**Bench gantry stud welder**

**Who needs it and why**
- Sheet-metal shops that weld rows of threaded studs to long stainless blanks. By hand, the studs wander and the work is slow.

**The work**
- Blanks 1,150 x 62 mm, 1 to 5 mm thick. Two slots, 10.4 mm wide and open to the rear long edge, lie 95 and 920 mm from the left end. Their closed ends are 28.6 mm from the front edge.
- Copper-plated M6 x 16 tip-ignition studs to ISO 13918 PT (flange 7.5 mm). Lengths from 10 to 20 mm must follow with a small change part.

**Targets**
- Row length 1,000 mm, at 240 mm/s between studs.
- Row 10 to 30 mm from the blank's front edge, changed only between jobs.
- Ten studs in 30 s; one blank a minute, loaded by hand from the front.
- Stud position within 0.5 mm along the row.
- The table carries 500 N of work and fixtures, placed anywhere, and sags less than 2 mm.
- Bench space 1,700 x 1,000 mm, height 950 mm, mass under 100 kg.

**Fits with**
- The customer's capacitor source: 200 V, 10 kA for 3 ms, on 25 mm² leads.
- A blow feeder with a hose 12 mm outside and 8 mm inside.
- A separate cabinet: 230 V motor supply, 24 V controls, air at 6 bar.

**Environment and safety**
- Factory floor with weld spatter.
- Emergency stop; guarding distance to ISO 13855.

**Business**
- Ten machines a year, middle price class.
- Made by a small special-machine shop. Its mill takes about 300 mm of length, and there is no money for moulds or dies.

## Design

**What a row of ten asks**

Ten studs in 30 s leaves 3 s for each, including travel. Nobody can load studs by hand at that rate behind a guard, so they must arrive by themselves. The weld needs a small gap, a fast plunge and a good current path. Spatter flies throughout.

**Move the head, not the blank**

A blank of 1,150 mm carried past a fixed head needs 2,150 mm of bench, and 1,700 is allowed. So the blank lies still and the head runs along a bridge.

The row's distance from the edge changes only between jobs. A second driven axis would stand idle, so the bridge slides in the table's slots by hand over 46 mm and is clamped by four connectors.

**A table and bridge without long milling**

A welded steel frame would need machined faces over a metre long, and the mill takes 300 mm. Slotted aluminium profile on a 40 mm grid arrives straight and needs only sawing, drilling and tapping.

Three planks and a wider front member span 1,120 mm between two side members. With all 500 N in the middle of one plank, its skins alone (I about 200,000 mm⁴) give 500 × 1,120³ / (48 × 70,000 × 200,000) = 1.0 mm.

The bridge beam is 80 x 80. If the height is set too low, the air cylinder's whole 295 N lands on the stud. The beam then bends less than 0.4 mm, reckoned the same way over 1,320 mm.

**Running along the beam**

Profile rails want a flat seat over a metre long. Two hardened 12 mm shafts don't: they lie in stock supports in the beam's upper and lower slots, 102 mm apart. Four profiled rollers run on them, and eccentric sleeves take out the play. The stud is 260 mm ahead of the shafts, so 295 N there puts 295 × 260 / 102 = 750 N sideways on each shaft. The supports' spring lips must help to hold that, which is to be tested.

A toothed belt would be cheaper, but spatter would reach its open run. A 16 mm ball screw hides in a closed profile, and only a fin passes out between two rubber lips.

With a lead of 10 mm, 240 mm/s is 1,440 rpm. The longest free length is 1,088 mm. With a core of about 13 mm, held at the nut and supported at the far bearing, it whirls near 2,070 rpm. A 5 mm lead would need 2,880.

The 0.7 N m servo gives 2π × 0.7 × 0.9 / 0.01 = 396 N. Some 17 kg brought to speed in 0.1 s needs 41 N, plus drag and the spin-up of the screw. The screw is rated at 10.8 kN.

**Coming down past the clamps**

The chuck comes down in front of the earth clamps. On the way back the next stud must pass over the welded ones, which stand up to 20 mm high. An air slide of 80 mm stroke lifts its tip 78 mm, which also leaves room to load the blank. A 25 mm cylinder pushes 295 N down and lifts 247 N, against about 50 N of head. Cylinder and stud are 115 mm apart, so the wide ball rail sees 295 × 115 / 57 = 0.6 kN at its carriage's ends and is rated at 8.9 kN.

The cylinder always runs to its own stop, so a hand-set height slide of 40 mm range, on two 20 mm rods, suits the stroke to the work.

The chuck must also come down beside the locating pins. Tall pins would block about 13 mm either side of their centres when the row is more than 21 mm from the front edge, so these stand only 2 mm above the underlay. After a weld the chuck's tip is 2 mm above the blank, which leaves 1 mm over the pins even with a blank of 1 mm.

**A weld stroke that moves only the piston**

The whole head weighs about 5 kg, too much to throw at the melt. Only a hollow 20 mm steel piston moves, with its chuck, collar, armature and feed plunger, in two ball bushes. The work pushes it back 2 mm, a coil lifts it by a gap of up to 4 mm, and a spring drives it down.

At the widest gap, with a 0.2 mm brass shim, 3,000 ampere-turns on 159 mm² pull µ₀(NI)²A / 2g² = 51 N. Spring, weight and drag are estimated at 43 N. That margin is thin: the lift must be measured with a hot coil, and a softer spring or a smaller gap chosen if it fails.

**Feeding through the same piston**

Studs slide down a 35 degree way into a window in the piston. A 16 mm air piston inside it drives a push rod with 121 N and sends each stud through six spring jaws; the flange needs about 45 N by estimate. A screwed-in stop pin sets how far the stud stands out, so another length needs only another pin.

**Where ten kiloamps may go**

The piston is live, so the head body is phenolic laminate and an acetal plug separates the magnet. A slit brass collar brings the current in.

Four air clamps press the blank's rear edge. Each gives 295 × 25 / 39 = 189 N less its return spring, and 120 N is wanted. Plastic bushes keep current out of the pivots, and a braid carries it.

One shot warms a 25 mm² lead by at most 2.4 K (400 A/mm² for 3 ms). Ten in a minute heat it like a steady 10,000 × √(0.03 / 60) = 224 A, too much for 25 mm². A second live lead, with its own socket, must share this from the source to the head's weld plug, and needs room in the chain and hose guide. That plug, now of 25 mm² size, takes the whole current and must be a larger one. The 150 mm of braid from there to the collar stay single, as a second braid would drag on the piston; their middle runs only 224² × 0.0007 × 0.15² / (8 × 390 × 0.000025) = 10 K hotter than their ends.

**Making ten a year**

- Profiles are sawn, drilled and tapped.
- Blocks that hold bearings, rods or rails are milled from 6061, with related bores cut in one set-up.
- The 325 mm top plate exceeds the mill and is laser-cut. The stop strip, 1,160 mm long, exceeds it too; how its ramp is cut must still be settled.
- Piston, magnet parts and chuck are turned. The piston is hardened and ground where the balls run.
- Sheet-metal covers and the spatter screen are laser-cut and bent.
- The hose guide, with a separate way for each line, is printed in PA12, which needs no mould.
- Motor, screw, bearings, rail, cylinder, valves, energy chain and safety devices are bought.

**Lines, assembly and service**

An energy chain behind the beam carries weld cable, controls, earth, air and stud hose. A clamped guide on the carriage takes the pull of the lines that bow over to the head. All lines to the cabinet, source and feeder end at one plate behind the left upright.

The table is built first, then the bridge, which slides into the slots from behind. Carriage, screw unit, slide and head follow. Once the spatter screen is off, the chuck nut comes off from below to reach the stop pin, and the push rod's seal leaves the same way.

A light curtain guards the front, as a door would have to be worked for every blank. It stops no spatter, so a bent stainless sheet, held to the head's nose by two screws, screens the chuck. Its lower edge passes 3 mm above the stop strip with the thinnest blank, and its sides end 10 mm in front of the row, clear of welded studs and clamps.

**Check against the brief**

- Row of 1,000 mm: met up to 25 mm from the front edge (28.6 − 7.5 / 2), and missed at two places beyond that. There the slots leave the flange no full seat: does the buyer need studs there? How surely hands find the low pins is to be tested.
- 240 mm/s: met by calculation if the nut holds the screw, 1,440 rpm against the usual 80% of 2,070, or 1,660; whirl to be tested. If it fails, the screw must be thicker.
- Row 10 to 30 mm from the edge: met, from 5 to 31 mm. At 30 mm the chuck nut passes the clamps by only 1.3 mm. The bridge slides on to 51 mm, where they would collide, so it needs a rear stop.
- Ten studs in 30 s: about 19 s by calculation (10 × 1.35 for the strokes, 1,000 / 240 for travel, 9 × 0.1 for starts and stops), to be tested. The buyer must say whether the source recharges that fast. Of each minute, 41 s are left for loading. One live lead overheats at a blank a minute; two, with their one braid, are to be tested.
- Position within 0.5 mm: to be tested. The pins' play takes 0.2. The carriage's yaw, which grows 260 / 84 = 3.1 times from rollers to stud, is unmeasured, and so is the beam's twist under the overhang, which acts across the row.
- Blanks of 1 to 5 mm: met by the screwed clamp shoes, which go in 4 mm beyond their setting for 2 mm, where 3 is needed.
- M6 x 16: the head is tooled for it; welds to be tested. Other lengths need their own stop pins, also to be tested.
- 500 N on the table: met, 1.0 mm of sag.
- Bench space: met only without the guards, 1,540 x 890 mm. Height: met only without the guards, about 830 mm at the hose bow.
- Mass: met by estimate only without the guards, 82.5 kg. The guards, and any longer spacers for the curtain, must fit into the 17.5 kg, 110 mm of depth and 120 mm of height left.
- Source, feeder and cabinet: met but for the second live lead, which has no socket yet. Each other line has its socket, union or earth screw.
- Spatter: the screen's edge is 6 mm above the blank and at least 35 mm from the stud, so it stops what flies toward the operator at more than 10 degrees (6 / 35 = 0.17). Its two screws share one axis, so only their grip keeps it from tilting, and 5 degrees would bring its edge down to the stop strip with the thinnest blank. That grip is to be tested, and so are what slips under the screen, the lips and the wipers.
- Emergency stop: fitted; its circuit is to be tested.
- ISO 13855: missed, as the sides, the rear, the gap under the curtain and the way over its top beam, 794 mm above the bench, are still open. They need fixed guards, which must be worked out round the sliding bridge, the motor and the lines. At the front, beams 25 mm apart with 9 mm lenses would be sure to see only what is 34 mm thick, which costs 8 × (34 − 14) = 160 mm. So the beams are 10 mm apart with 4 mm lenses, and see 14 mm, which costs nothing. Right on the posts, the curtain would be 99 mm from the head's stud sensor. Spacers of 75 mm make that 174 mm, which allows 87 ms at 2 m/s. The stopping time must be measured before any machine is released; a longer one needs longer spacers.
- Price class: not costed; parts and hours must be priced before release.

The model that follows has neither the fixed guards, the bridge's rear stop, the second lead nor its larger plug yet. All hold up its release, and so do the pricing and the measuring of the stopping time.

design.py (build123d, millimetres) builds the pieces and their assembly, and ends with product, the parts list, where each made piece names the folder of its shop programs. Its other words: bodies: what moves as one, the first standing still; joins: how the copies of a body hold; joints: a tree, each at 0 in the pose drawn; stops: copies that meet at the end of a range; loops: pins that close a linkage; couples: gears, screws, belts and cables; followers: pushed along until they touch; springs: their two ends; cables: drawn only; order: each copy with the way it comes from, and how far; show: about six seconds of the product at work; bends: pressed aside as the other moves; carries: the load of its use; yearly: how many are made in a year; spec: the ratings, loads, sizes and flows of such a product; drives: what moves each axis; tools: tool points with their payload; unit: two parts of one bought reducer or screw. Part 1 of 5:

FILE: design.py
"""Bench gantry stud welder: slotted table, bridge with a ball screw axis, air slide and self-feeding welding head."""

import math

from build123d import *


UP, DOWN, FRONT, BACK, LEFT, RIGHT = (0, 0, 1), (0, 0, -1), (0, -1, 0), (0, 1, 0), (-1, 0, 0), (1, 0, 0)
BOTH = (-1, 1)
ABOVE = (Align.CENTER, Align.CENTER, Align.MIN)
BELOW = (Align.CENTER, Align.CENTER, Align.MAX)

# Screws by thread size
PITCH = {3: 0.5, 4: 0.7, 5: 0.8, 6: 1.0, 8: 1.25}
CLEARANCE = {3: 3.4, 4: 4.5, 5: 5.5, 6: 6.6, 8: 9}
COUNTERBORE = {4: 8, 5: 9.5, 6: 11, 8: 15}
CAP_HEAD = {3: (5.5, 2.5), 4: (7, 3), 5: (8.5, 4), 6: (10, 5), 8: (13, 6)}  # ISO 4762: head, key
BUTTON_HEAD = {4: (7.6, 2.5), 5: (9.5, 3), 6: (10.5, 4), 8: (14, 5)}  # ISO 7380: head, key
DOG_POINT = {5: 3.5, 6: 4}  # ISO 4028
DOG_SEAT = {5: 3.7, 6: 4.1}
CLOSE_M8, TOMMY_HOLE, SPANNER_HOLE, SET_SCREW_WELL = 8.5, 3, 4, 6
LEAD_IN = 0.5
FUNNEL_ANGLE = 60
SLIP = 0.04  # a sliding shaft is this much under its bore

# Slot-8 profile system
GRID = 40
CORNER_R = 4
CORE_D = 6.8
LIP = 4.5
SLOT_DEEP = 12.25
SLOT_HALF = [(5.1, 0), (4.1, -1), (4.1, -LIP), (10, -LIP), (10, -6.5), (4.25, -SLOT_DEEP)]
CELL_HALF = [(7.5, 17.5), (7.5, 12.5), (14, 6), (14, -6), (7.5, -12.5), (7.5, -17.5)]
CORNER_CELL = 5
KEY_HOLE = 7  # lets the key reach a screw head in the far slot
CORE_THREAD = 20
CAP_T = 4
CAP_PEG, CAP_PEG_L, CAP_RIB = 5.8, 8, 0.8

# Base
WIDTH, DEPTH = 1360, 520
FOOT_D, FOOT_H, FOOT_GRIP, FOOT_RECESS, WASHER_T = 40, 60, 17, 25, 2
FOOT_Y = (60, 460)
BASE_Z = FOOT_H + GRID / 2
TABLE_Z = FOOT_H + GRID
SIDE_X = WIDTH / 2 - 1.5 * GRID
PLANK_L = WIDTH - 6 * GRID
PLANK_Y = (220, 340, 460)
TABLE_SCREW_Y = [20, 140] + [y + s * GRID for y in PLANK_Y for s in BOTH]
TABLE_CLIP_X, TABLE_CLIP_Y = (-400, 50, 500), 300
TABLE_BOND_Y, TIE_BOND_Y, TOOTHED_T, TERMINAL_T, TERMINAL_L, SPRING_WASHER_T = 500, 530, 0.7, 1, 26.5, 1.6
POST_L = 752
POST_X = WIDTH / 2 + GRID / 2

# Light curtain and button stations
CURTAIN_W, CURTAIN_D, CURTAIN_L, CURTAIN_CAP = 30, 24, 688, 8
CURTAIN_Z = 120
CURTAIN_HOLES = (166, 366, 566)
CURTAIN_OUT, CURTAIN_SPACER_D = 75, 20  # ahead of the posts, for the stopping time
LENS_PITCH, LENS_D, LENSES = 10, 4, 66  # pitch and lens together give what it is sure to see: 14
STATION_H, STATION_D, STATION_SPLIT, STATION_WALL = 76, 54, 20, 3
STATION_Z = 60
STATION_POST, STATION_ENTRY = 8, -20
STOP_W, STOP_X = 76, 640
PANEL_W, PANEL_X = 186, -592
PANEL_FOOT_X, PANEL_FOOT_W = -486, 20
BUTTON_PITCH, BUTTON_DROP = 33, 8

# Fixture
UNDERLAY_X, UNDERLAY_Y, UNDERLAY_T = (-600, 505), (128, 208), 4
FINGER_X, FINGER_D = (-560, -275, 285), 50
STRIP_X, STRIP_Y, STRIP_W, STRIP_T = (-590, 570), 140, 12, 4
STRIP_SCREW_X, STRIP_RAMP = (-520, -190, 140, 470), (1.4, 3)
SHEET_X, SHEET_Y, SHEET_T = (-590, 560), (146.2, UNDERLAY_Y[1]), 2
SHEET_Z = TABLE_Z + UNDERLAY_T
PIN_X, PIN_Y, PIN_D, PIN_H, PIN_STEM = (-495, 330), 180, 10, 2, 14  # lower than the chuck's tip at the thinnest work
EARTH_X, EARTH_Y, EARTH_H = (-320, 340), 500, 13
LUG_T, LUG_BARREL, LUG_RISE, LUG_REACH, BRAID_D = 2, 10, 5.2, 20, 7  # all for 25 mm2

# Earth clamps, from the table's top under the pivot
CLAMP_X = [-8 + 284 * (k - 1.5) for k in range(4)]
CLAMP_Y = 242
CLAMP_W, CLAMP_H, CLAMP_FRONT, CLAMP_NOSE_R, CLAMP_BARREL, CLAMP_BLEND = 34, 26, -31, 12, 38, 7
CLAMP_SCREW, EAR_W, EAR_H, EAR_WASHER_T = (28, -22), 20, 8, 1.6
CHEEK_R, PIVOT_D, PIVOT_BORE, PIVOT_Z, PIVOT_SCREW_X = 8, 6, 6.03, 38, 13.5
CHEEK_H = PIVOT_Z + CHEEK_R
PIVOT_BUSH_D, PIVOT_FLANGE_T = 8, 1
LEVER_W, LEVER_UNDER, LEVER_BACK, LEVER_TOP, LEVER_TAIL, LEVER_TAIL_H, LEVER_EDGE = 18, 32, 45, 54, 33, 7, 0.8
FORK_W = LEVER_W + 2 * PIVOT_FLANGE_T + 0.2
SHOE_Y, SHOE_D, SHOE_H, SHOE_STEM, SHOE_RELIEF, SHOE_THREAD = -39, 12, 15, 22, 2.5, 15  # on the work's rear edge, behind the chuck nut's way
CLAMP_BORE, CLAMP_BORE_Y, CLAMP_FLOOR, CLAMP_STROKE, CLAMP_PLAY = 25, 25, 10, 5, 0.15
CLAMP_REAR = CLAMP_BORE_Y + CLAMP_BARREL / 2 - 1  # a flat for the air fitting
CLAMP_PORT_Z, CLAMP_AIR_WAY, CLAMP_SWING = 6, 3, 11
CLAMP_SPRING_Y, CLAMP_SPRING_D, CLAMP_SPRING_WIRE, CLAMP_SPRING_L = -14, 8, 1.2, 20
PAD_T, PAD_STEM, PAD_STEM_L = 2, 4, 5
CLAMP_SPRING_Z = LEVER_UNDER - PAD_T - CLAMP_SPRING_L
LEVER_LUG_Y, CLAMP_LUG_Y, CLAMP_LUG_Z = -22, -7, 14

# Bridge
BRIDGE_Y = 455
UPRIGHT_X = WIDTH / 2 - GRID / 2
UPRIGHT_L = 215
BEAM_Z = TABLE_Z + UPRIGHT_L + GRID
BEAM_TOP = BEAM_Z + GRID
CONNECTOR_D, CONNECTOR_L, CONNECTOR_Z = 20, 16, 20
KEY_WINDOW_D, KEY_WINDOW_Z = 22, 56  # a plain hex key swings here
TIE_L, TIE_Z = 140, 240
CHAIN_Y = BRIDGE_Y + 2 * GRID + TIE_L
SLOT_NUT_L = 22
CONNECTOR_SPAN = 2 * GRID - CONNECTOR_L
CONNECTOR_Y = [BRIDGE_Y + s * CONNECTOR_SPAN / 2 for s in BOTH]
BRIDGE_RANGE = (-24, DEPTH - CONNECTOR_Y[1] - SLOT_NUT_L / 2)  # forward to the work's front edge, and no nearer to the light curtain
SHAFT_D, SHAFT_L, SHAFT_RISE = 12, 1240, 11
SHAFT_HEAD_SEAT, SUPPORT_GRIP = 7.5, 2.5
SUPPORT_BED = [(5, 7.5), (5, 2.5), (8, 2.5), (8, 0), (3.95, 0), (3.95, -2.5)]
SUPPORT_LIP = [(6.6, 0), (8, 0), (8, 9), (6.8, 13.5), (5.43, 13.5), (6.6, 10.5)]
SHAFT_Y = BRIDGE_Y - GRID / 2
SHAFT_SCREW_X, SUPPORT_SCREW_X = (-605, -575, 575, 605), (-480, -240, 0, 240, 480)
SOCKET_PLATE, SOCKET_PLATE_AT, SOCKET_TAB = (255, 114, 5), (460, 104), 30
SOCKET_COLUMNS, SOCKET_ROWS, SOCKET_D = [63 + 34 * k for k in range(6)], (90, 56, 16), 20
SOCKETS = [(u, v) for v in SOCKET_ROWS[:2] for u in SOCKET_COLUMNS[1:5]] + [(u, SOCKET_ROWS[2]) for u in SOCKET_COLUMNS]
SOCKET_STEM, SOCKET_BOOT = 12, 30
PLATE_GLANDS = [(SOCKET_COLUMNS[0], v) for v in SOCKET_ROWS[:2]]
PLATE_BONDS = [(241, 42 + 20 * k) for k in range(4)]
BOX_W, BOX_H, BOX_D, BOX_WALL, BOX_POST = 190, 75, 40, 4, 6  # the base of a stock enclosure 190 x 75 x 55
BOX_AT = (SOCKET_COLUMNS[2], sum(SOCKET_ROWS[:2]) / 2)
BOX_GLANDS = [(u, v) for v in SOCKET_ROWS[:2] for u in SOCKET_COLUMNS[:5]]
BOX_SCREWS = [(BOX_AT[0] + i * (BOX_W / 2 - BOX_POST), BOX_AT[1] + j * (BOX_H / 2 - BOX_POST)) for i in BOTH for j in BOTH]
GLANDS = {12: (15, 16.7, 22, 5), 16: (19, 21.2, 25, 9)}  # by thread: flats, cap, height, bore
SOCKET_PLATE_HOLES = [(15, 46), (15, 91), (140, TIE_Z - SOCKET_PLATE_AT[1])]
CLAMP_VALVE_X, CLAMP_VALVE_HOLES, CLAMP_VALVE_PORTS = -10, (-28, 28), (-15, -5, 5, 15)
REFERENCE_X, REFERENCE_Z = -598, BEAM_Z + GRID / 2
FLAG_X, FLAG_H, FLAG_T, FLAG_SCREW_X = (-96, -22), 16, 8, (-50, -30)  # it passes 1 from the switch's face, 20 before the buffer
BEAM_CLIP_X, CHAIN_CLIP_X, CLIP_RISE, BUNDLE_RISE = (-400, 0, 400), (-140, -390), 6.5, 9

# X unit
UNIT, UNIT_WALL = 60, 4
UNIT_X = (-560, 640)
UNIT_L = UNIT_X[1] - UNIT_X[0]
UNIT_Y, UNIT_Z = 490, BEAM_TOP + UNIT / 2
UNIT_PORT, UNIT_LEDGE, UNIT_SPIGOT, UNIT_PLAY = 24, 18.5, 2, 0.4
UNIT_LEG, UNIT_LEG_T = BRIDGE_Y + GRID - UNIT_Y, 5
UNIT_SCREW_X = (-470, -130, 210, 550)
GREASE_X, GREASE_THREAD = (-495, 575), 10
X_TRAVEL, X_SPEED = 1000, 240
LIMIT_X, LIMIT_THREAD = (-495, 505), 8
FIN_T, FIN_SLOT, FIN_POINT, FIN_SHIM_T, SEAL_Z, SEAL_RISE = 8, 18, 14, 1, 26.5, 4
FIN_SCREW_X = (28, 44, 60)
NUT_D, NUT_L, NUT_FLANGE, NUT_CIRCLE = 28, 57, 10, 38  # DIN 69051 nut, 16 x 10
SCREW_LEAD = 10
HOUSING, HOUSING_END, HOUSING_BORE = 36, 80, 18
BEARING_BLOCK_T, END_BLOCK_T, BEARING_W, BEARING_SHIM_T = 25, 20, 8, 0.5
FIXED_SEAT, FIXED_SHOULDER, FIXED_PILOT, FLOAT_SEAT = 28, 22, 3, 26  # the outer bearing stands proud, and centres the coupling housing
SHOULDER_X = UNIT_X[0] - BEARING_BLOCK_T + 2 * BEARING_W - FIXED_PILOT
FLOAT_X = UNIT_X[1] + 5
BUFFER_D, END_BUFFER_D, BUFFER_L, BUFFER_SEAT = 28, 34, 64, 4
BELL_L, BELL_W, BELL_H = 75, 68, 66
BELL_BORE, BELL_ROOM, BELL_KEY_HOLE = 23, 34, 8
BELL_GROOVE_W, BELL_GROOVE_DEEP, BELL_GROOVE_UP = 3, 2, 18
BELL_SCREW, BELL_GRIP = (24.5, 9), 40
MOTOR_X = UNIT_X[0] - BEARING_BLOCK_T - BELL_L
MOTOR, MOTOR_L, MOTOR_FLANGE, MOTOR_PILOT, MOTOR_CIRCLE = 58, 160, 8, 40, 63  # IEC 60072 flange 63
MOTOR_PLUGS = (112, 142)
COUPLING_D, COUPLING_L, COUPLING_AT = 30, 46, 6
COUPLING_SCREWS = (7, 39)

# Carriage
CAR_X = 182
CAR_W, CAR_T, CAR_H = 140, 15, 220
CAR_Y = 390
TOP_Z, TOP_T, TOP_L = 466, 10, 325
DECK_Z = TOP_Z + TOP_T
TOP_SCREW_X = (-45, 0, 45)
ROLLER_X, ROLLER_RISE, ROLLER_W, ROLLER_BORE, ROLLER_POCKET = 42, 21.75, 18, 12, 38
ROLLER_FLOOR = SHAFT_Y - CAR_Y - CAR_T - ROLLER_W / 2
ROLLER_BLOCK_D, ROLLER_BLOCK_Z = 52, (-8, 54)
ROLLER_BLOCK_SCREWS, ROLLER_BLOCK_GRIP = [(-60, 45), (0, 22), (60, 45)], 39
ROLLER_DOWELS, DOWEL_D, DOWEL_L, DOWEL_FIT = [(s * 30, 45) for s in BOTH], 6, 24, 0.02  # tight in the plate and easy in the block
ECCENTRIC, ECCENTRIC_BORE, ECCENTRIC_HEAD, ECCENTRIC_PINS = 0.5, 8.1, 24, 18
WIPER_T, WIPER_SCREW, WIPER_NOTCH = 10, (13, 35), 19
SHAFT_SPAN = GRID + SHAFT_RISE

# Valve box, hose guide and energy chain, from the top plate's front edge
HOOD_W, HOOD_D, HOOD_H, HOOD_T, HOOD_R = 125, 90, 62, 1.5, 1.5
HOOD_AT = (5, 98)
HOOD_WING = 5
HOOD_NOTCHES = [(-50, 4, 44), (4, 30, 18)]
HOOD_PORT = (-15, 18, 39)  # a notch, so that the hood lifts off past the elbows
GROMMET_WAYS, GROMMET_Z = {"reeds": (-43, 5), "head": (-34, 5), "signals": (-18, 5), "supply": (-9, 6)}, 36  # place and size
VALVE_W, VALVE_D, VALVE_H = 54, 80, 40
VALVE_AT = (HOOD_AT[0] + HOOD_W / 2 - HOOD_T, HOOD_AT[1] + HOOD_D / 2 - HOOD_T)
VALVE_SCREWS = [(-48, -8), (-48, -72)]
VALVE_PORTS = [(-50, 31), (-34, 15)]
VALVE_REAR_PORTS, VALVE_REAR_Z = {-50: 4, -44: 4, -36: 6}, 9  # tube sizes by place
HOOD_SCREWS = [(-38, 30), (-14, 30)]
BOARD_W, BOARD_D, BOARD_T, BOARD_RISE = 60, 80, 1.6, 8
BOARD_AT = (-22, 98)
BOARD_HOLES = [(i * 26, j * 36) for i in BOTH for j in BOTH]
BOARD_PLUGS = {"supply": (16, 22), "head": (-10, 22), "signals": (11, -33), "reeds": (-12, -33), "valves": (22, -12)}
GUIDE_Y, GUIDE_T, GUIDE_FOOT, GUIDE_D, GUIDE_LEFT, GUIDE_RIGHT, GUIDE_TOP = 220, 14, 6, 50, -58, 6, 128  # its origin lies in the face that the jaw closes on
GUIDE_OUTLINE = [(GUIDE_LEFT, 0), (GUIDE_RIGHT, 0), (GUIDE_RIGHT, 46), (42, 103), (37, GUIDE_TOP), (-41, GUIDE_TOP), (-41, 111), (GUIDE_LEFT, 92)]
GUIDE_SCREWS = [(-34, 38), (-6, 38)]
GUIDE_GRIP, GUIDE_WINDOW, GUIDE_ROOM = 28, ((-15, -1), (50, 100)), (-39, 45)
GUIDE_WAYS = {"reed 1": (-36, 2.5), "reed 2": (-32, 2.5), "earth": (-18, 4), "weld": (-8, 10), "head": (3, 5), "feed 1": (11, 4), "feed 2": (18, 4)}  # place and size
GUIDE_SQUEEZE = 0.2  # each way is so much narrower across the joint than its line
GUIDE_JAW_T, GUIDE_JAW_Z, GUIDE_SKIRT = 12, 60, 3
GUIDE_JAW_SCREWS, GUIDE_PILOT, GUIDE_PLAY = [(x, GUIDE_TOP - GUIDE_GRIP / 2) for x in (-25.5, 29)], (8, 2), 0.8
SADDLE_AT, SADDLE_SLOPE, SADDLE_SIZE, SADDLE_SCREW, WING_T = (GUIDE_LEFT, 34, 102), 36, (22, 38, 12), 12.5, 14  # the stud hose's clamp, behind the shoulder
M4_NUT = (7, 3.2, 1.8)  # ISO 10511: flats, hexagon, insert
LINK_PITCH, LINK_H, CHAIN_W, CHAIN_LIFT = 56, 44, 76, 23
LINKS_ABOVE, LINKS_ROUND, LINKS_BELOW = 3, 6, 7
LINKS = LINKS_ABOVE + LINKS_ROUND + LINKS_BELOW
CHAIN_R = (DECK_Z - TIE_Z - GRID / 2) / 2
CHAIN_X, CHAIN_TAB, CHAIN_GRIP = 420, 42, (12, 20)
LANES = {"air": (-24, 6), "supply": (-17, 6), "signals": (-10.5, 5), "earth": (-5, 4), "weld": (4, 10), "studs": (18, 12)}  # place and size
DECK_BONDS = [(-30, 280), (-61, 156)]
CHAIN_ENDS = [CHAIN_X - n * LINK_PITCH - CHAIN_TAB for n in (LINKS_ABOVE, LINKS_BELOW)]

# Height setting
COLUMN_W, COLUMN_D, COLUMN_H = 110, 55, 130
COLUMN_Y, COLUMN_Z = 362, DECK_Z - COLUMN_H
COLUMN_REAR = CAR_Y - COLUMN_Y
COLUMN_SCREWS, COLUMN_GRIP = [(s * 13, z) for s in BOTH for z in (18, 96)], 38
ROD_D, ROD_X, ROD_L, ROD_SEAT, ROD_SCREW_Z = 20, 32, 184, 90, 75
HEIGHT_H, HEIGHT_RANGE, HEIGHT_SET = 96, 40, 20
HEIGHT_THREAD = (12, 32)  # below the block's top
LOCK_Z, GIB_Z = -48, (-17, -82)
SPINDLE_D, SPINDLE_L, SPINDLE_TOP, SPINDLE_NUT_ROOM = 8, 245, DECK_Z + 30, 22
HEIGHT_KNOB_SCREW_Z = 14

# Z slide
SLIDE_W, SLIDE_T, SLIDE_LIP, SLIDE_L = 70, 20, 12, 212
SLIDE_Y = COLUMN_Y - COLUMN_REAR - SLIDE_T
BRACKET_T, BRACKET_D, BRACKET_SINK = 10, 64, 6
SLIDE_Z = DECK_Z - BRACKET_T - SLIDE_L
SLIDE_SCREWS, SLIDE_GRIP = [(s * 15, z) for s in BOTH for z in (8, 82)], 11
BRACKET_SCREWS = [(s * 22, SLIDE_T / 2) for s in BOTH]
LIP_HOLES = [(-6, 16), (-6, 25)]
RAIL_W, RAIL_H, RAIL_L, RAIL_AT = 42, 9.5, 200, 102  # wide miniature rail 15
RAIL_HOLES = [(s * 11.5, 40 * k) for s in BOTH for k in range(-2, 3)]
RUNNER_W, RUNNER_H, RUNNER_L, RUNNER_Z = 60, 16, 74, 390
RUNNER_HOLES, RUNNER_GRIP = [(i * 22.5, j * 17.5) for i in BOTH for j in BOTH], 21
CYLINDER_Y, CYLINDER_L, Z_STROKE, Z_OUT = 290, 166, 80, 8  # ISO 6432, bore 25, with a stop tube 20 long
CYLINDER_NOSE, CYLINDER_HOLE = 22, 22.2
CYLINDER_PORTS = (8.5, CYLINDER_L - 8.5)
REED_Z, BARREL_D, BAND_T, BAND_W = (52, 132), 26.5, 0.8, 12
FLANGE_W, FLANGE_T, FLANGE_H, FLANGE_Z = 93, 12, 140, 332
SADDLE_H = 101
FLANGE_BOND_X = -30
INSULATOR_T = 12
INSULATOR_SCREWS = [(s * 38, z) for s in BOTH for z in (18, 122)]
BODY_SCREWS, BODY_GRIP = [(s * 24.5, z) for s in BOTH for z in (30, 110)], 5
COVER_T, COVER_R, COVER_H = 1.5, 2, 151
COVER_HIT, COVER_FLAT = 45, 2  # each corner is bent in two hits, so that the deep U clears the punch
COVER_SCREW_Z = (38, 103)

# Welding head
HEAD_Y = 175
BODY_W, BODY_REAR, BODY_H, BODY_Z = 60, 65, 146, 328
FLANGE_Y = HEAD_Y + BODY_REAR + INSULATOR_T
COVER_Y = HEAD_Y - 35
COVER_D = FLANGE_Y + FLANGE_T - COVER_Y
BUSH_D, BUSH_L, BUSH_SHOULDER, COLLAR_ROOM = 28, 30, 22, 42
PLUG_THREAD, TUBE_HOLE, COIL_LEAD_HOLE, COLLAR_POCKET_DEEP = 12, 10, 7, 55
CHAMBER_W, CHAMBER_DEEP, CHAMBER_Z, CHAMBER_R = 38, 35, (14, 132), 6.5
WELL_DEEP, WELL_Z, COLLAR_POCKET_Z = 45, (17, 104), (56, 100)
TERMINAL_AT, PLUG_AT, TUBE_HOLE_AT = (12, 47), (-12, 45), (-4, 57.5)
PLUG_H, PLUG_BOOT = 55, 28
PLUNGE, GAP, GAP_MOST = 2, 3, 4  # the work pushes the stud back by the plunge; from there the coil lifts it by the gap
LIFT = PLUNGE + GAP
STUD_Z, STUD_L = SHEET_Z + SHEET_T + HEIGHT_SET + Z_STROKE - Z_OUT - PLUNGE, 17
CHUCK_Z, CHUCK_L, CHUCK_COLLAR, CHUCK_ROOM = STUD_Z + 3, 40, 5, 12
JAW_BORE, JAW_LEAD_IN, JAW_LAND, JAW_RAMP, JAW_ANGLE = 5.95, 1.2, 4, 10, 9
SLIT_ANGLES, SLIT_W, SLIT_L, SLIT_END = (0, 60, 120), 0.5, 38.5, 1.5
GARTER_COIL, GARTER_WIRE, GARTER_SEAT, GARTER_GROOVE, GARTER_Z = 2.5, 0.5, 10.2, 2.65, 7
JAW_MOUTH = JAW_BORE + 2 * JAW_RAMP * math.tan(math.radians(JAW_ANGLE))
CHUCK_TIP, CHUCK_D, CHUCK_NUT_BORE = 13, 15, 15.5
SLEEVE_D, SLEEVE_HEAD, SLEEVE_SEAT, SLEEVE_BORE, SLEEVE_L, SLEEVE_FUNNEL = 10.4, 14, 4, 8.2, 26, 2
PISTON_Z, PISTON_D, PISTON_L = CHUCK_Z + CHUCK_L + CHUCK_COLLAR, 20, 164
LOAD_BORE, LOAD_DEEP, AIR_BORE, AIR_FLOOR = 10, 62, 16, 68
MOUTH_D, MOUTH_L, MOUTH_TAPER = 17, 8, 1  # the seals pass the cross holes untouched
AIR_PORTS, PORT_FACE = ((11.5, 73), (8.5, 170)), 10  # (y, z) of their flats: the lower on the piston's band, the upper on its plug
BAND_D, BAND_Z, BAND_RELIEF = 25, (62, 79), 2
HARD_ZONE = (82, 149)  # where the piston runs in its ball bushes
FEED_ANGLE, FEED_Z, FEED_STROKE, FEED_PLAY = 35, 258, 65, 0.15
FEED_BORE, NOSE_WAY, WINDOW_D = 8, 8.5, 9.5  # each wider than the last: no ledge faces the stud, and it can turn the corner
FEED_WAY = (0, -math.sin(math.radians(FEED_ANGLE)), math.cos(math.radians(FEED_ANGLE)))
TUBE_D, TUBE_FROM, TUBE_L, TUBE_SCREW, TUBE_GROOVE = 12, 34, 54, 42, 11
TUBE_FACE, TUBE_FACE_UP = 50, 7.5  # a flat for the drill to start on
SENSOR_FROM, SENSOR_L = 76, 24
GLAND_L, GLAND_BORE, GLAND_GROOVE, ROD_SEAL_SEAT, SEAL_GROOVE, SEAL_W = 10, 5.2, 9, 7.5, 13.5, 2
PUSH_ROD_D, PUSH_ROD_L, PUSH_ROD_THREAD_L, PISTON_THREAD_L = 5, 94, 12, 12
STOP_PIN_D, STOP_PIN_L, STOP_PIN_THREAD, STOP_PIN_STEM, STOP_PIN_RELIEF, STOP_PIN_HOLE = 4.9, 15, 3, 6, 1.3, 2
NOSE_D, NOSE_H, NOSE_SPIGOT, NOSE_SCREW_X, NOSE_GRIP = 70, 65, 2, 23, 25
NOSE_BORE, NOSE_SLOT_W, NOSE_SLOT_H = 21, 13, 18
NOSE_PILOT, NOSE_ROOM, NOSE_ROOM_L = 34, 26, 25
SCREEN_T, SCREEN_R, SCREEN_FRONT, SCREEN_SIDE, SCREEN_REAR = 1, 2, 38, -10, 8
SCREEN_Z, SCREEN_EAR_Z, SCREEN_SCREW_Z = (-59, 34), 20, 28  # from the nose's lower face; its edge is 8 above the free stud's tip
COLLAR_Z, COLLAR_W, COLLAR_H, COLLAR_REAR, COLLAR_DOG = 392, 36, 16, 22, 1.25
COLLAR_LUG, COLLAR_CLAMP, COLLAR_SLIT = (-11, 7), (14, 8), 1.5
ARMATURE_D, ARMATURE_L, ARMATURE_PILOT, ARMATURE_STEM, SHIM_T = 18, 24, 10, 2, 0.2
PISTON_PLUG_D, PISTON_PLUG_L, PISTON_PLUG_STEM, PLUG_LAND, PLUG_AIR_WAY = 19.5, 26, 14, 2.5, 2.4
CROSS_PIN_D, CROSS_PIN_HOLE, CROSS_PIN_L, CROSS_PIN_Z = 3, 3.1, 19.8, 403  # snug in the plug and easy in the piston; the collar covers both its ends
ARMATURE_Z = PISTON_Z + PISTON_L + PISTON_PLUG_L
POT_Z, POT_D, POT_NECK, POT_SCREW = 446, 46, 52, 6
POT_SEAT = BODY_Z + BODY_H - POT_Z
COIL_D, COIL_L, POLE_T, COIL_LEAD_Z, POT_NOTCH = 40, 29, 5, 5, 9
MAGNET_BORE = ARMATURE_D + 1  # of coil and pole ring: the armature runs clear of both
CORE_SCREW, CORE_SCREW_L, CORE_STEM, CORE_STEM_L = 16, 18, 10, 12
CORE_Z = ARMATURE_Z + ARMATURE_L + LIFT
SPRING_D, SPRING_WIRE, SPRING_SEATS = 10, 1.2, (20, 8)
SPRING_L = sum(SPRING_SEATS) + LIFT
KNOB_Z, KNOB_D, KNOB_H, KNOB_SKIRT, KNOB_SCREW_Z = 480, 58, 32, 14, 20


# ---- Features that many pieces share


def on(x, y, z, way=UP, along=None):
    """A place whose z axis points the given way, and whose x axis runs along."""
    return Plane((x, y, z), x_dir=along or (BACK if way[0] else RIGHT), z_dir=way).location


def block(xs, ys, zs, mode=Mode.ADD):
    with Locations((sum(xs) / 2, sum(ys) / 2, sum(zs) / 2)):
        Box(abs(xs[1] - xs[0]), abs(ys[1] - ys[0]), abs(zs[1] - zs[0]), mode=mode)


def across(width):
    return -width / 2, width / 2


def square(half_x, half_y=None):
    return [(i * half_x, j * (half_y or half_x)) for i in BOTH for j in BOTH]


def on_circle(diameter):
    return square(diameter / 2 * math.cos(math.radians(45)))


def mirrored(half):
    """A closed outline, counter-clockwise, from its right half given top to bottom."""
    return [(-x, y) for x, y in half] + half[::-1]


def boss(places, d, height):
    with Locations(*places):
        Cylinder(d / 2, height, align=ABOVE)


def drilled(places, d, depth, point=False):
    with Locations(*places):
        Cylinder(d / 2, depth, align=BELOW, mode=Mode.SUBTRACT)
        if point:
            with Locations((0, 0, -depth)):
                Cone(0, d / 2, d / 2 / math.tan(math.radians(59)), align=BELOW, mode=Mode.SUBTRACT)


def tap_drill(d, pitch=None):
    return round(d - (pitch or PITCH[d]) + 0.01, 1)


def tapped(places, d, depth, pitch=None):
    """A blind thread, with the tap drill's hole two pitches deeper."""
    drilled(places, d, depth)
    drilled(places, tap_drill(d, pitch), depth + 2 * (pitch or PITCH[d]))


def counterbored(places, screw, sink, depth):
    drilled(places, CLEARANCE[screw], depth)
    drilled(places, COUNTERBORE[screw], sink)


def lead_in(places, d, edge=LEAD_IN):
    with Locations(*places):
        Cone(d / 2, d / 2 + edge, edge, align=BELOW, mode=Mode.SUBTRACT)


def seat(places, d, depth):
    """An H7 bore with its lead-in."""
    drilled(places, d, depth)
    lead_in(places, d)


def funnel_mouth(d, length):
    return d + 2 * length * math.tan(math.radians(FUNNEL_ANGLE / 2))


def funnel(d, z, length):
    with Locations((0, 0, z)):
        Cone(d / 2, funnel_mouth(d, length) / 2, length, align=ABOVE, mode=Mode.SUBTRACT)


def pocket(place, width, height, radius, depth):
    with BuildSketch(Plane(place)) as outline:
        RectangleRounded(width, height, radius)
    extrude(outline.sketch, amount=-depth, mode=Mode.SUBTRACT)


def turned(*steps, z=0, edge=LEAD_IN, ends=None):
    """Revolves (diameter, length) steps upward from z. Ends and shoulders are chamfered; a step marked "groove" keeps square flanks."""
    low, high = ends or (edge, edge)
    points = [(0, z)]
    for k, (d, length, *_) in enumerate(steps):
        cuts = []
        for other, end in ((k - 1, low), (k + 1, high)):
            if not 0 <= other < len(steps):
                cuts.append(end)
            else:
                cuts.append(edge if len(steps[other]) == 2 and d - steps[other][0] > 3 * edge else 0)
        a, b = cuts
        points += [(d / 2 - a, z)] * bool(a) + [(d / 2, z + a), (d / 2, z + length - b)] + [(d / 2 - b, z + length)] * bool(b)
        z += length
    with BuildSketch(Plane.XZ) as half:
        Polygon(*points, (0, z), align=None)
    revolve(half.sketch, Axis.Z)


def hexagon(flats, z, height, mode=Mode.ADD):
    with BuildSketch(Plane.XY.offset(z)) as outline:
        RegularPolygon(flats / 2, 6, major_radius=False)
    extrude(outline.sketch, amount=height, mode=mode)


def cores(count):
    return [GRID * (k - (count - 1) / 2) for k in range(count)]


def slot_section(cols, rows):
    w, h = cols * GRID, rows * GRID
    mouths = [Location((x, s * h / 2), 90 - 90 * s) for x in cores(cols) for s in BOTH] + [Location((s * w / 2, y), -90 * s) for y in cores(rows) for s in BOTH]
    cells = [Location((x, y)) for x in cores(cols - 1) for y in cores(rows)] + [Location((x, y), 90) for x in cores(cols) for y in cores(rows - 1)]
    with BuildSketch() as section:
        RectangleRounded(w, h, CORNER_R)
        with Locations(*mouths):
            Polygon(*mirrored(SLOT_HALF), align=None, mode=Mode.SUBTRACT)
        with GridLocations(GRID, GRID, cols, rows):
            Circle(CORE_D / 2, mode=Mode.SUBTRACT)
        with GridLocations(w - 2 * CORNER_CELL, h - 2 * CORNER_CELL, 2, 2):
            Rectangle(CORNER_CELL, CORNER_CELL, mode=Mode.SUBTRACT)
        if cells:
            with Locations(*cells):
                Polygon(*mirrored(CELL_HALF), align=None, mode=Mode.SUBTRACT)
        if rows > 1:
            Rectangle(28, 28, mode=Mode.SUBTRACT)
    return section.sketch


# ---- Base


def make_side_member():
    with BuildPart() as member:
        extrude(slot_section(3, 1), amount=DEPTH)
        drilled([on(1.5 * GRID, 0, y, RIGHT) for y in TABLE_SCREW_Y], KEY_HOLE, 3 * GRID)
        drilled([on(x, 0, z, way) for x in (0, GRID) for z, way in ((0, DOWN), (DEPTH, UP))], 8, 15)
    return member.part


def plank(cols):
    with BuildPart() as member:
        extrude(slot_section(cols, 1), amount=PLANK_L)
        drilled([on(s * cores(cols)[-1], 0, z, way) for s in BOTH for z, way in ((0, DOWN), (PLANK_L, UP))], 8, CORE_THREAD)
    return member.part


def make_front_member():
    return plank(4)


def make_table_plank():
    return plank(3)


def make_post():
    with BuildPart() as post:
        extrude(slot_section(2, 1), amount=POST_L)
        drilled([on(x, GRID / 2, GRID / 2, BACK) for x in cores(2)], KEY_HOLE, GRID)
    return post.part


def make_foot():
    with BuildPart() as foot:
        turned((FOOT_D, FOOT_H - 8), (58, 8), ends=(2, LEAD_IN))
        drilled([on(0, 0, 0, DOWN)], FOOT_RECESS, FOOT_H - FOOT_GRIP)
        Hole(CLEARANCE[8] / 2)
    return foot.part


def make_end_plate():
    with BuildPart() as plate:
        with BuildSketch():
            RectangleRounded(3 * GRID, GRID, CORNER_R)
            with Locations((0, 0), (GRID, 0)):
                Circle(CLEARANCE[8] / 2, mode=Mode.SUBTRACT)
        extrude(amount=CAP_T)
    return plate.part


def end_cap(cols, rows):
    with BuildSketch() as peg:
        Rectangle(2 * CORE_D, CAP_RIB)
        Rectangle(CAP_RIB, 2 * CORE_D)
        Circle((CORE_D + 0.04) / 2, mode=Mode.INTERSECT)  # four ribs, drawn as crushed, take up the scatter of the cores
        Circle(CAP_PEG / 2)
    with BuildPart() as cap:
        with BuildSketch():
            RectangleRounded(cols * GRID, rows * GRID, CORNER_R)
        extrude(amount=CAP_T)
        chamfer(cap.edges().group_by(Axis.Z)[-1], 1)
        with BuildSketch():
            with GridLocations(GRID, GRID, cols, rows):
                add(peg.sketch)
        extrude(amount=-CAP_PEG_L)
    return cap.part


# ---- Light curtain and button stations


def make_curtain_housing():
    with BuildPart() as housing:
        with BuildSketch():
            RectangleRounded(CURTAIN_W, CURTAIN_D, 2)
            with Locations((CURTAIN_W / 2, 0)):
                Rectangle(4, 16, mode=Mode.SUBTRACT)
        extrude(amount=CURTAIN_L)
        drilled([on(0, CURTAIN_D / 2, z, BACK) for z in CURTAIN_HOLES], CLEARANCE[6], CURTAIN_D)
    return housing.part


def lens_places():
    return [on(CURTAIN_W / 2, 0, CURTAIN_L - 14 - k * LENS_PITCH, RIGHT) for k in range(LENSES)]


def make_curtain_window():
    with BuildPart() as window:
        block((CURTAIN_W / 2 - 2, CURTAIN_W / 2), across(16), (0, CURTAIN_L))
        drilled(lens_places(), LENS_D, 2)
    return window.part


def make_curtain_optics():
    with BuildPart() as optics:
        with BuildSketch(Plane.XY.offset(-CURTAIN_CAP), Plane.XY.offset(CURTAIN_L)):
            RectangleRounded(CURTAIN_W, CURTAIN_D, 2)
        extrude(amount=CURTAIN_CAP)
        boss([on(0, 0, -CURTAIN_CAP, DOWN)], 12, 18)  # M12 plug, IEC 61076-2-101
        with Locations(*lens_places()):
            Cylinder(LENS_D / 2 - 0.05, 2, align=BELOW)
    return optics.part


def make_curtain_spacer():
    return ring(CLEARANCE[6], CURTAIN_SPACER_D, CURTAIN_OUT)


def make_curtain_plug():
    with BuildPart() as plug:
        turned((10, 8), (15, 14), z=-22)
        drilled([on(0, 0, 0)], 12, 9)
    return plug.part


def station_posts(width):
    return square(width / 2 - STATION_POST, STATION_H / 2 - STATION_POST)


def station_half(width, is_lid, holes):
    """Base or lid of a surface box; the base's walls rise into the lid in an arc on every side."""
    gap = 0.2 if is_lid else 0
    inner = (width - 2 * STATION_WALL, STATION_H - 2 * STATION_WALL)
    with BuildPart() as lower:
        for plane, chord in ((Plane.YZ, STATION_H - 14), (Plane.XZ, width - 14)):
            with BuildSketch(plane):
                with BuildLine():
                    arc = ThreePointArc((-chord / 2 - gap, STATION_SPLIT), (0, STATION_SPLIT + 15 + gap), (chord / 2 + gap, STATION_SPLIT))
                    Line(arc @ 0, arc @ 1)
                make_face()
            extrude(amount=width, both=True)
        block(across(inner[0] + 1 - 2 * gap), across(inner[1] + 1 - 2 * gap), (0, STATION_D), Mode.SUBTRACT)
        block(across(2 * width), across(2 * width), (0, STATION_SPLIT))
    with BuildPart() as half:
        with BuildSketch():
            RectangleRounded(width, STATION_H, 6)
        extrude(amount=STATION_D)
        fillet(half.edges().group_by(Axis.Z)[-1], 3)
        with BuildSketch(Plane.XY.offset(STATION_WALL)):
            Rectangle(*inner)
            with Locations(*square(inner[0] / 2, inner[1] / 2)):
                RectangleRounded(20, 20, 5, mode=Mode.SUBTRACT)
        extrude(amount=STATION_D - 2 * STATION_WALL, mode=Mode.SUBTRACT)
        add(lower.part, mode=Mode.SUBTRACT if is_lid else Mode.INTERSECT)
        if is_lid:
            counterbored([on(x, y, STATION_D) for x, y in station_posts(width)], 4, 4, STATION_D - STATION_SPLIT)
            drilled([on(x, -BUTTON_DROP, STATION_D) for x in holes], 22.3, STATION_WALL)  # IEC 60947-5-1
        else:
            drilled([on(x, y, STATION_SPLIT) for x, y in station_posts(width)], 4, 13)
            if len(holes) > 2:
                with BuildSketch(Plane.XY.offset(-CAP_T)):
                    with Locations((holes[-1] - PANEL_FOOT_W / 2, BASE_Z - STATION_Z)):
                        SlotCenterToCenter(PANEL_FOOT_W, PANEL_FOOT_W)
                extrude(amount=CAP_T + STATION_WALL)
            drilled([on(x, BASE_Z - STATION_Z, STATION_WALL) for x in holes], CLEARANCE[8], STATION_WALL + CAP_T)
            drilled([on(0, STATION_ENTRY, STATION_WALL)], 12, STATION_WALL)  # cable entry M12 x 1.5
    return half.part


BUTTON_X = [BUTTON_PITCH * (k - 1.5) for k in range(4)]
STOP_SCREW_X = [SIDE_X, SIDE_X + GRID]
PANEL_SCREW_X = [-SIDE_X - GRID, -SIDE_X, PANEL_FOOT_X]


def make_stop_base():
    return station_half(STOP_W, False, [x - STOP_X for x in STOP_SCREW_X])


def make_stop_lid():
    return station_half(STOP_W, True, [0])


def make_panel_base():
    return station_half(PANEL_W, False, [x - PANEL_X for x in PANEL_SCREW_X])


def make_panel_lid():
    return station_half(PANEL_W, True, BUTTON_X)


def cable_gland(d):
    flats, cap, height, bore = GLANDS[d]
    with BuildPart() as gland:
        turned((d, 13.5), (cap, height - 5.5), z=-8, edge=0, ends=(LEAD_IN, 2.3))
        hexagon(flats, 0, 3.5)
        Hole(bore / 2)
    return gland.part


def make_bezel():
    with BuildPart() as bezel:
        turned((22, 12), (29.5, 9), z=-12, edge=0, ends=(0, 1.5))
        drilled([on(0, 0, 9)], 23, 6)
        block(across(15), across(15), (-38, -12))  # contact blocks
    return bezel.part


def make_mushroom():
    with BuildPart() as mushroom:
        with BuildSketch(Plane.XZ):
            with BuildLine():
                Polyline((0, 46), (0, 3), (11.4, 3), (11.4, 9.5), (16, 9.5), (19, 37), (19, 41))
                RadiusArc((19, 41), (0, 46), -40)
            make_face()
        revolve(axis=Axis.Z)
    return mushroom.part


def make_push_button():
    with BuildPart() as button:
        turned((22.8, 8), z=3, ends=(0, 1))
    return button.part


def make_selector():
    with BuildPart() as selector:
        turned((22.8, 8), z=3, ends=(0, 1))
        block(across(6), across(20), (11, 23))
    return selector.part


def make_key():
    with BuildPart() as key:
        turned((22.8, 8), z=3, ends=(0, 1))
        with BuildSketch(Plane.YZ):
            with Locations((0, 15)):
                Rectangle(8, 10)
            with Locations((0, 29)):
                RectangleRounded(22, 22, 7)
        extrude(amount=1.2, both=True)
    return key.part


def make_label_frame():
    with BuildPart() as frame:
        block(across(29), (15, 40), (0, 2))
        block(across(24), (17.5, 37.5), (1, 2), Mode.SUBTRACT)
    return frame.part


def make_label():
    with BuildPart() as label:
        block(across(24), (17.5, 37.5), (1, 1.8))
    return label.part


# ---- Fixture and earth clamps


def make_underlay():
    with BuildPart() as underlay:
        block(UNDERLAY_X, [y - STRIP_Y for y in UNDERLAY_Y], (0, UNDERLAY_T))
        drilled([on(x, 0, UNDERLAY_T) for x in STRIP_SCREW_X], CLEARANCE[4], UNDERLAY_T)
        drilled([on(x, PIN_Y - STRIP_Y, UNDERLAY_T) for x in PIN_X], CLEARANCE[6], UNDERLAY_T)
        drilled([on(x, UNDERLAY_Y[1] - STRIP_Y, UNDERLAY_T) for x in FINGER_X], FINGER_D, UNDERLAY_T)  # the fingertips get under the work here
    return underlay.part


def strip_section():
    """The ramp on its rear edge leads the work down into its place."""
    half, (run, rise) = STRIP_W / 2, STRIP_RAMP
    with BuildSketch() as section:
        Polygon((-half, 0), (half, 0), (half, STRIP_T - rise), (half - run, STRIP_T), (-half, STRIP_T), align=None)
    return section.sketch


def make_stop_strip():
    with BuildPart() as strip:
        extrude(Plane.YZ.offset(STRIP_X[0]) * strip_section(), amount=STRIP_X[1] - STRIP_X[0])
        holes = [on(x, 0, STRIP_T) for x in STRIP_SCREW_X]
        drilled(holes, CLEARANCE[4], STRIP_T)
        lead_in(holes, CLEARANCE[4], 2.25)  # countersinks for ISO 10642
    return strip.part


def make_locating_pin():
    with BuildPart() as pin:
        turned((6, PIN_STEM - 2.5), (4.6, 2.5, "groove"), (PIN_D, PIN_H), z=-PIN_STEM, ends=(0.7, LEAD_IN))
        block(across(PIN_D + 2), across(1.2), (PIN_H - 1, PIN_H + 1), Mode.SUBTRACT)  # for a screwdriver
    return pin.part


def make_workpiece():
    with BuildPart() as sheet:
        block(SHEET_X, [y - PIN_Y for y in SHEET_Y], (0, SHEET_T))
        drilled([on(x, 0, SHEET_T) for x in PIN_X], PIN_D + 0.4, SHEET_T)
        for x in PIN_X:  # open to the rear, so that it slides onto the pins
            block([x + side for side in across(PIN_D + 0.4)], (0, SHEET_Y[1] - PIN_Y), (0, SHEET_T), Mode.SUBTRACT)
    return sheet.part


def make_earth_post():
    with BuildPart() as post:
        turned((18, EARTH_H))
        drilled([on(0, 0, EARTH_H)], CLOSE_M8, EARTH_H)
    return post.part


def cable_lug(screw):
    with BuildPart() as lug:
        Cylinder(screw, LUG_T, align=ABOVE)
        block((0, screw + 6), across(LUG_BARREL), (0, LUG_T))
        boss([on(screw + 2, 0, LUG_RISE, RIGHT)], LUG_BARREL - 0.2, 12)
        drilled([on(0, 0, LUG_T)], screw + 0.4, LUG_T)
    return lug.part


def make_bonding_terminal():
    with BuildPart() as terminal:
        Cylinder(6, TERMINAL_T, align=ABOVE)
        block((0, 15), across(5), (0, TERMINAL_T))
        boss([on(13, 0, 2.8, RIGHT)], 6.7, TERMINAL_L - 13)
        drilled([on(0, 0, TERMINAL_T)], 6.4, TERMINAL_T)
    return terminal.part


def cable_clip(width, rise, aside=0):
    """Its origin is in the profile's face; the slot runs along x, and the cables lie so far above it and beside it."""
    with BuildPart() as clip:
        with BuildSketch(Plane.YZ):
            with Locations((aside, rise)):
                RectangleRounded(width + 4, 2 * rise, 3)
                RectangleRounded(width, 2 * rise - 4, 1, mode=Mode.SUBTRACT)
            Polygon(*mirrored([(4, 0), (4, -LIP), (7, -LIP), (7, -LIP - 2)]), align=None)
        extrude(amount=4, both=True)
    return clip.part


def clamp_outline(with_ears):
    """A round nose and a waist that blends into the air cylinder's barrel; at the foot, a round ear for a screw on each side."""
    with BuildSketch() as outline:
        with Locations((0, CLAMP_FRONT)):
            Rectangle(CLAMP_W, CLAMP_BORE_Y - CLAMP_FRONT, align=(Align.CENTER, Align.MIN))
        fillet(outline.vertices().group_by(Axis.Y)[0], CLAMP_NOSE_R)
        with Locations((0, CLAMP_BORE_Y)):
            Circle(CLAMP_BARREL / 2)
        with Locations((0, CLAMP_REAR)):
            Rectangle(CLAMP_W, CLAMP_W, align=(Align.CENTER, Align.MIN), mode=Mode.SUBTRACT)
        if with_ears:
            with Locations((0, CLAMP_SCREW[1])):
                SlotCenterToCenter(2 * CLAMP_SCREW[0], EAR_W)
        fillet([v for v in outline.vertices() if abs(abs(v.X) - CLAMP_W / 2) < 0.01 and v.Y > CLAMP_FRONT + CLAMP_NOSE_R + 1], CLAMP_BLEND)
    return outline.sketch


def make_clamp_body():
    with BuildPart() as body:
        extrude(clamp_outline(True), EAR_H)
        extrude(clamp_outline(False), CLAMP_H)
        block(across(CLAMP_W), across(2 * CHEEK_R), (CLAMP_H, PIVOT_Z))
        boss([on(-CLAMP_W / 2, 0, PIVOT_Z, RIGHT)], 2 * CHEEK_R, CLAMP_W)
        block(across(FORK_W), across(CLAMP_W), (CLAMP_H, LEVER_TOP), Mode.SUBTRACT)
        seat([on(CLAMP_W / 2, 0, PIVOT_Z, RIGHT)], PIVOT_BORE, CLAMP_W)
        drilled([on(PIVOT_SCREW_X, 0, CHEEK_H)], 4, CHEEK_R)
        seat([on(0, CLAMP_BORE_Y, CLAMP_H)], CLAMP_BORE, CLAMP_H - CLAMP_FLOOR)
        drilled([on(0, CLAMP_BORE_Y + 7, CLAMP_FLOOR)], CLAMP_AIR_WAY, CLAMP_FLOOR - CLAMP_PORT_Z)
        drilled([on(0, CLAMP_REAR, CLAMP_PORT_Z, BACK)], tap_drill(5), 14)
        drilled([on(0, CLAMP_REAR, CLAMP_PORT_Z, BACK)], 5, 6)
        drilled([on(0, CLAMP_SPRING_Y, CLAMP_H)], CLAMP_SPRING_D + 1, CLAMP_H - CLAMP_SPRING_Z)
        drilled([on(s * CLAMP_SCREW[0], CLAMP_SCREW[1], EAR_H) for s in BOTH], CLEARANCE[6], EAR_H)
        tapped([on(s * CLAMP_W / 2, CLAMP_LUG_Y, CLAMP_LUG_Z, (s, 0, 0)) for s in BOTH], 6, 11.5)
    return body.part


def make_clamp_lever():
    """A raised head over the shoe, a seat for the braid's lug behind it, and a tail that tapers to a round end over the piston."""
    nose, heel = [SHOE_Y + y for y in across(SHOE_D)]
    corners = {(nose, LEVER_UNDER): 1, (LEVER_TAIL, LEVER_UNDER): 2.5, (LEVER_TAIL, LEVER_UNDER + LEVER_TAIL_H): 4, (PIVOT_D, LEVER_BACK): 20,
               (heel, LEVER_BACK): 4.5, (heel, LEVER_TOP): 4, (nose, LEVER_TOP): 4}
    with BuildPart() as lever:
        with BuildSketch(Plane.YZ) as side:
            Polygon(*corners, align=None)
            for corner, radius in corners.items():
                fillet(side.vertices().sort_by_distance(corner)[0], radius)
        extrude(amount=LEVER_W / 2, both=True)
        chamfer(lever.faces().filter_by(Axis.X).edges(), LEVER_EDGE)
        seat([on(s * LEVER_W / 2, 0, PIVOT_Z, (s, 0, 0)) for s in BOTH], PIVOT_BUSH_D, LEVER_W)
        tapped([on(0, SHOE_Y, LEVER_UNDER, DOWN)], 6, SHOE_THREAD)
        drilled([on(0, LEVER_LUG_Y, LEVER_BACK)], 6, LEVER_BACK - LEVER_UNDER)
        drilled([on(0, CLAMP_SPRING_Y, LEVER_UNDER, DOWN)], PAD_STEM, PAD_STEM_L + 1, point=True)
    return lever.part


def make_pivot_bush():
    """With the plastic piston and spring pad it insulates the lever, so that all the current takes the braid."""
    with BuildPart() as bush:
        turned((PIVOT_BUSH_D + 0.04, 7), (12, PIVOT_FLANGE_T), z=-7, edge=0, ends=(0.3, 0))
        Hole((PIVOT_D + SLIP) / 2)
    return bush.part


def make_spring_pad():
    with BuildPart() as pad:
        turned((10, PAD_T), (PAD_STEM + 0.08, PAD_STEM_L), z=-PAD_T, edge=0.3)
    return pad.part


def make_clamp_shoe():
    """A round contact foot. It is screwed in or out to suit the work's thickness, and locked by its nut."""
    with BuildPart() as shoe:
        turned((SHOE_D, SHOE_H), (4.6, SHOE_RELIEF, "groove"), (6, SHOE_STEM - SHOE_RELIEF), ends=(2, 0.7))
        drilled([on(SHOE_D / 2, 0, SHOE_H / 2, RIGHT)], TOMMY_HOLE, SHOE_D)  # for a tommy bar
    return shoe.part


def make_clamp_piston():
    with BuildPart() as piston:
        turned((CLAMP_BORE - CLAMP_PLAY, 3), (21.6, 2.65, "groove"), (CLAMP_BORE - CLAMP_PLAY, 4.35), (10, 7), ends=(LEAD_IN, 2))
    return piston.part


def coil_spring(outer, wire, length):
    with BuildPart() as spring:
        Cylinder(outer / 2, length, align=ABOVE)
        Hole(outer / 2 - wire)
    return spring.part


def make_clamp_spring():
    return coil_spring(CLAMP_SPRING_D, CLAMP_SPRING_WIRE, CLAMP_SPRING_L)

# ---- Bridge


def make_upright():
    with BuildPart() as upright:
        extrude(slot_section(2, 1), amount=UPRIGHT_L)
        drilled([on(x, 0, UPRIGHT_L) for x in cores(2)], 8, CORE_THREAD)
        drilled([on(s * GRID, 0, CONNECTOR_Z, (s, 0, 0)) for s in BOTH], CONNECTOR_D, CONNECTOR_L)
        drilled([on(s * GRID, 0, KEY_WINDOW_Z, (s, 0, 0)) for s in BOTH], KEY_WINDOW_D, LIP + 2)
        drilled([on(GRID, 0, TIE_Z - TABLE_Z, RIGHT)], KEY_HOLE, 2 * GRID)
    return upright.part


def make_beam():
    with BuildPart() as beam:
        extrude(slot_section(2, 2), amount=WIDTH)
        drilled([on(x, GRID, z, BACK) for x in cores(2) for z in (GRID / 2, WIDTH - GRID / 2)], KEY_HOLE, 2 * GRID)
    return beam.part


def make_tie():
    with BuildPart() as tie:
        extrude(slot_section(1, 1), amount=TIE_L)
        drilled([on(0, 0, 0, DOWN), on(0, 0, TIE_L)], 8, CORE_THREAD)
    return tie.part


def make_chain_beam():
    with BuildPart() as beam:
        extrude(slot_section(2, 1), amount=WIDTH)
        drilled([on(GRID, 0, z, RIGHT) for z in (GRID / 2, WIDTH - GRID / 2)], KEY_HOLE, 2 * GRID)
    return beam.part


def make_connector():
    with BuildPart() as connector:
        turned((CONNECTOR_D - 0.02, CONNECTOR_L), z=-CONNECTOR_L / 2)
        block((0, CONNECTOR_D), across(CONNECTOR_D), across(11), Mode.SUBTRACT)
        drilled([on(0, 0, 0, RIGHT)], CLEARANCE[6], CONNECTOR_D)
    return connector.part


def support_section():
    """The profile system's stock shaft holder: two spring lips reach round the shaft's middle, and hold it down in its bed all along."""
    with BuildSketch() as section:
        Polygon(*mirrored(SUPPORT_BED), align=None)
        with Locations((0, SHAFT_RISE)):
            Circle(SHAFT_D / 2, mode=Mode.SUBTRACT)
        lip = Polygon(*SUPPORT_LIP, align=None)
        mirror(lip, Plane.YZ)
    return section.sketch


def make_shaft_support():
    with BuildPart() as support:
        extrude(support_section(), amount=SHAFT_L / 2, both=True)
        drilled([on(0, -2.5, z, FRONT) for z in SHAFT_SCREW_X + SUPPORT_SCREW_X], CLEARANCE[4], SHAFT_RISE)
        drilled([on(0, SHAFT_RISE, z, BACK) for z in SUPPORT_SCREW_X], COUNTERBORE[4], SHAFT_RISE - SUPPORT_GRIP)
    return support.part


def make_guide_shaft():
    with BuildPart() as shaft:
        Cylinder(SHAFT_D / 2, SHAFT_L)
        holes = [on(0, SHAFT_D / 2, z, BACK) for z in SHAFT_SCREW_X]
        drilled(holes, CLEARANCE[4], SHAFT_D)
        drilled(holes, SHAFT_HEAD_SEAT, SHAFT_D / 2)  # beyond the rollers' travel
    return shaft.part


def make_socket_plate():
    width, height, thick = SOCKET_PLATE
    tab_x, tab_y = SOCKET_PLATE_HOLES[-1]
    with BuildPart() as plate:
        block((0, width), (0, height), (0, thick))
        block([tab_x + x for x in across(SOCKET_TAB)], (0, tab_y + SOCKET_TAB / 2), (0, thick))
        fillet(plate.edges().filter_by(Axis.Z), 5)
        for points, d in ((SOCKET_PLATE_HOLES, CLEARANCE[6]), (BOX_SCREWS, CLEARANCE[4]), (PLATE_BONDS, 6), (PLATE_GLANDS, 16), (SOCKETS, SOCKET_D)):
            drilled([on(x, y, thick) for x, y in points], d, thick)  # glands M16 x 1.5, sockets M20 x 1.5
    return plate.part
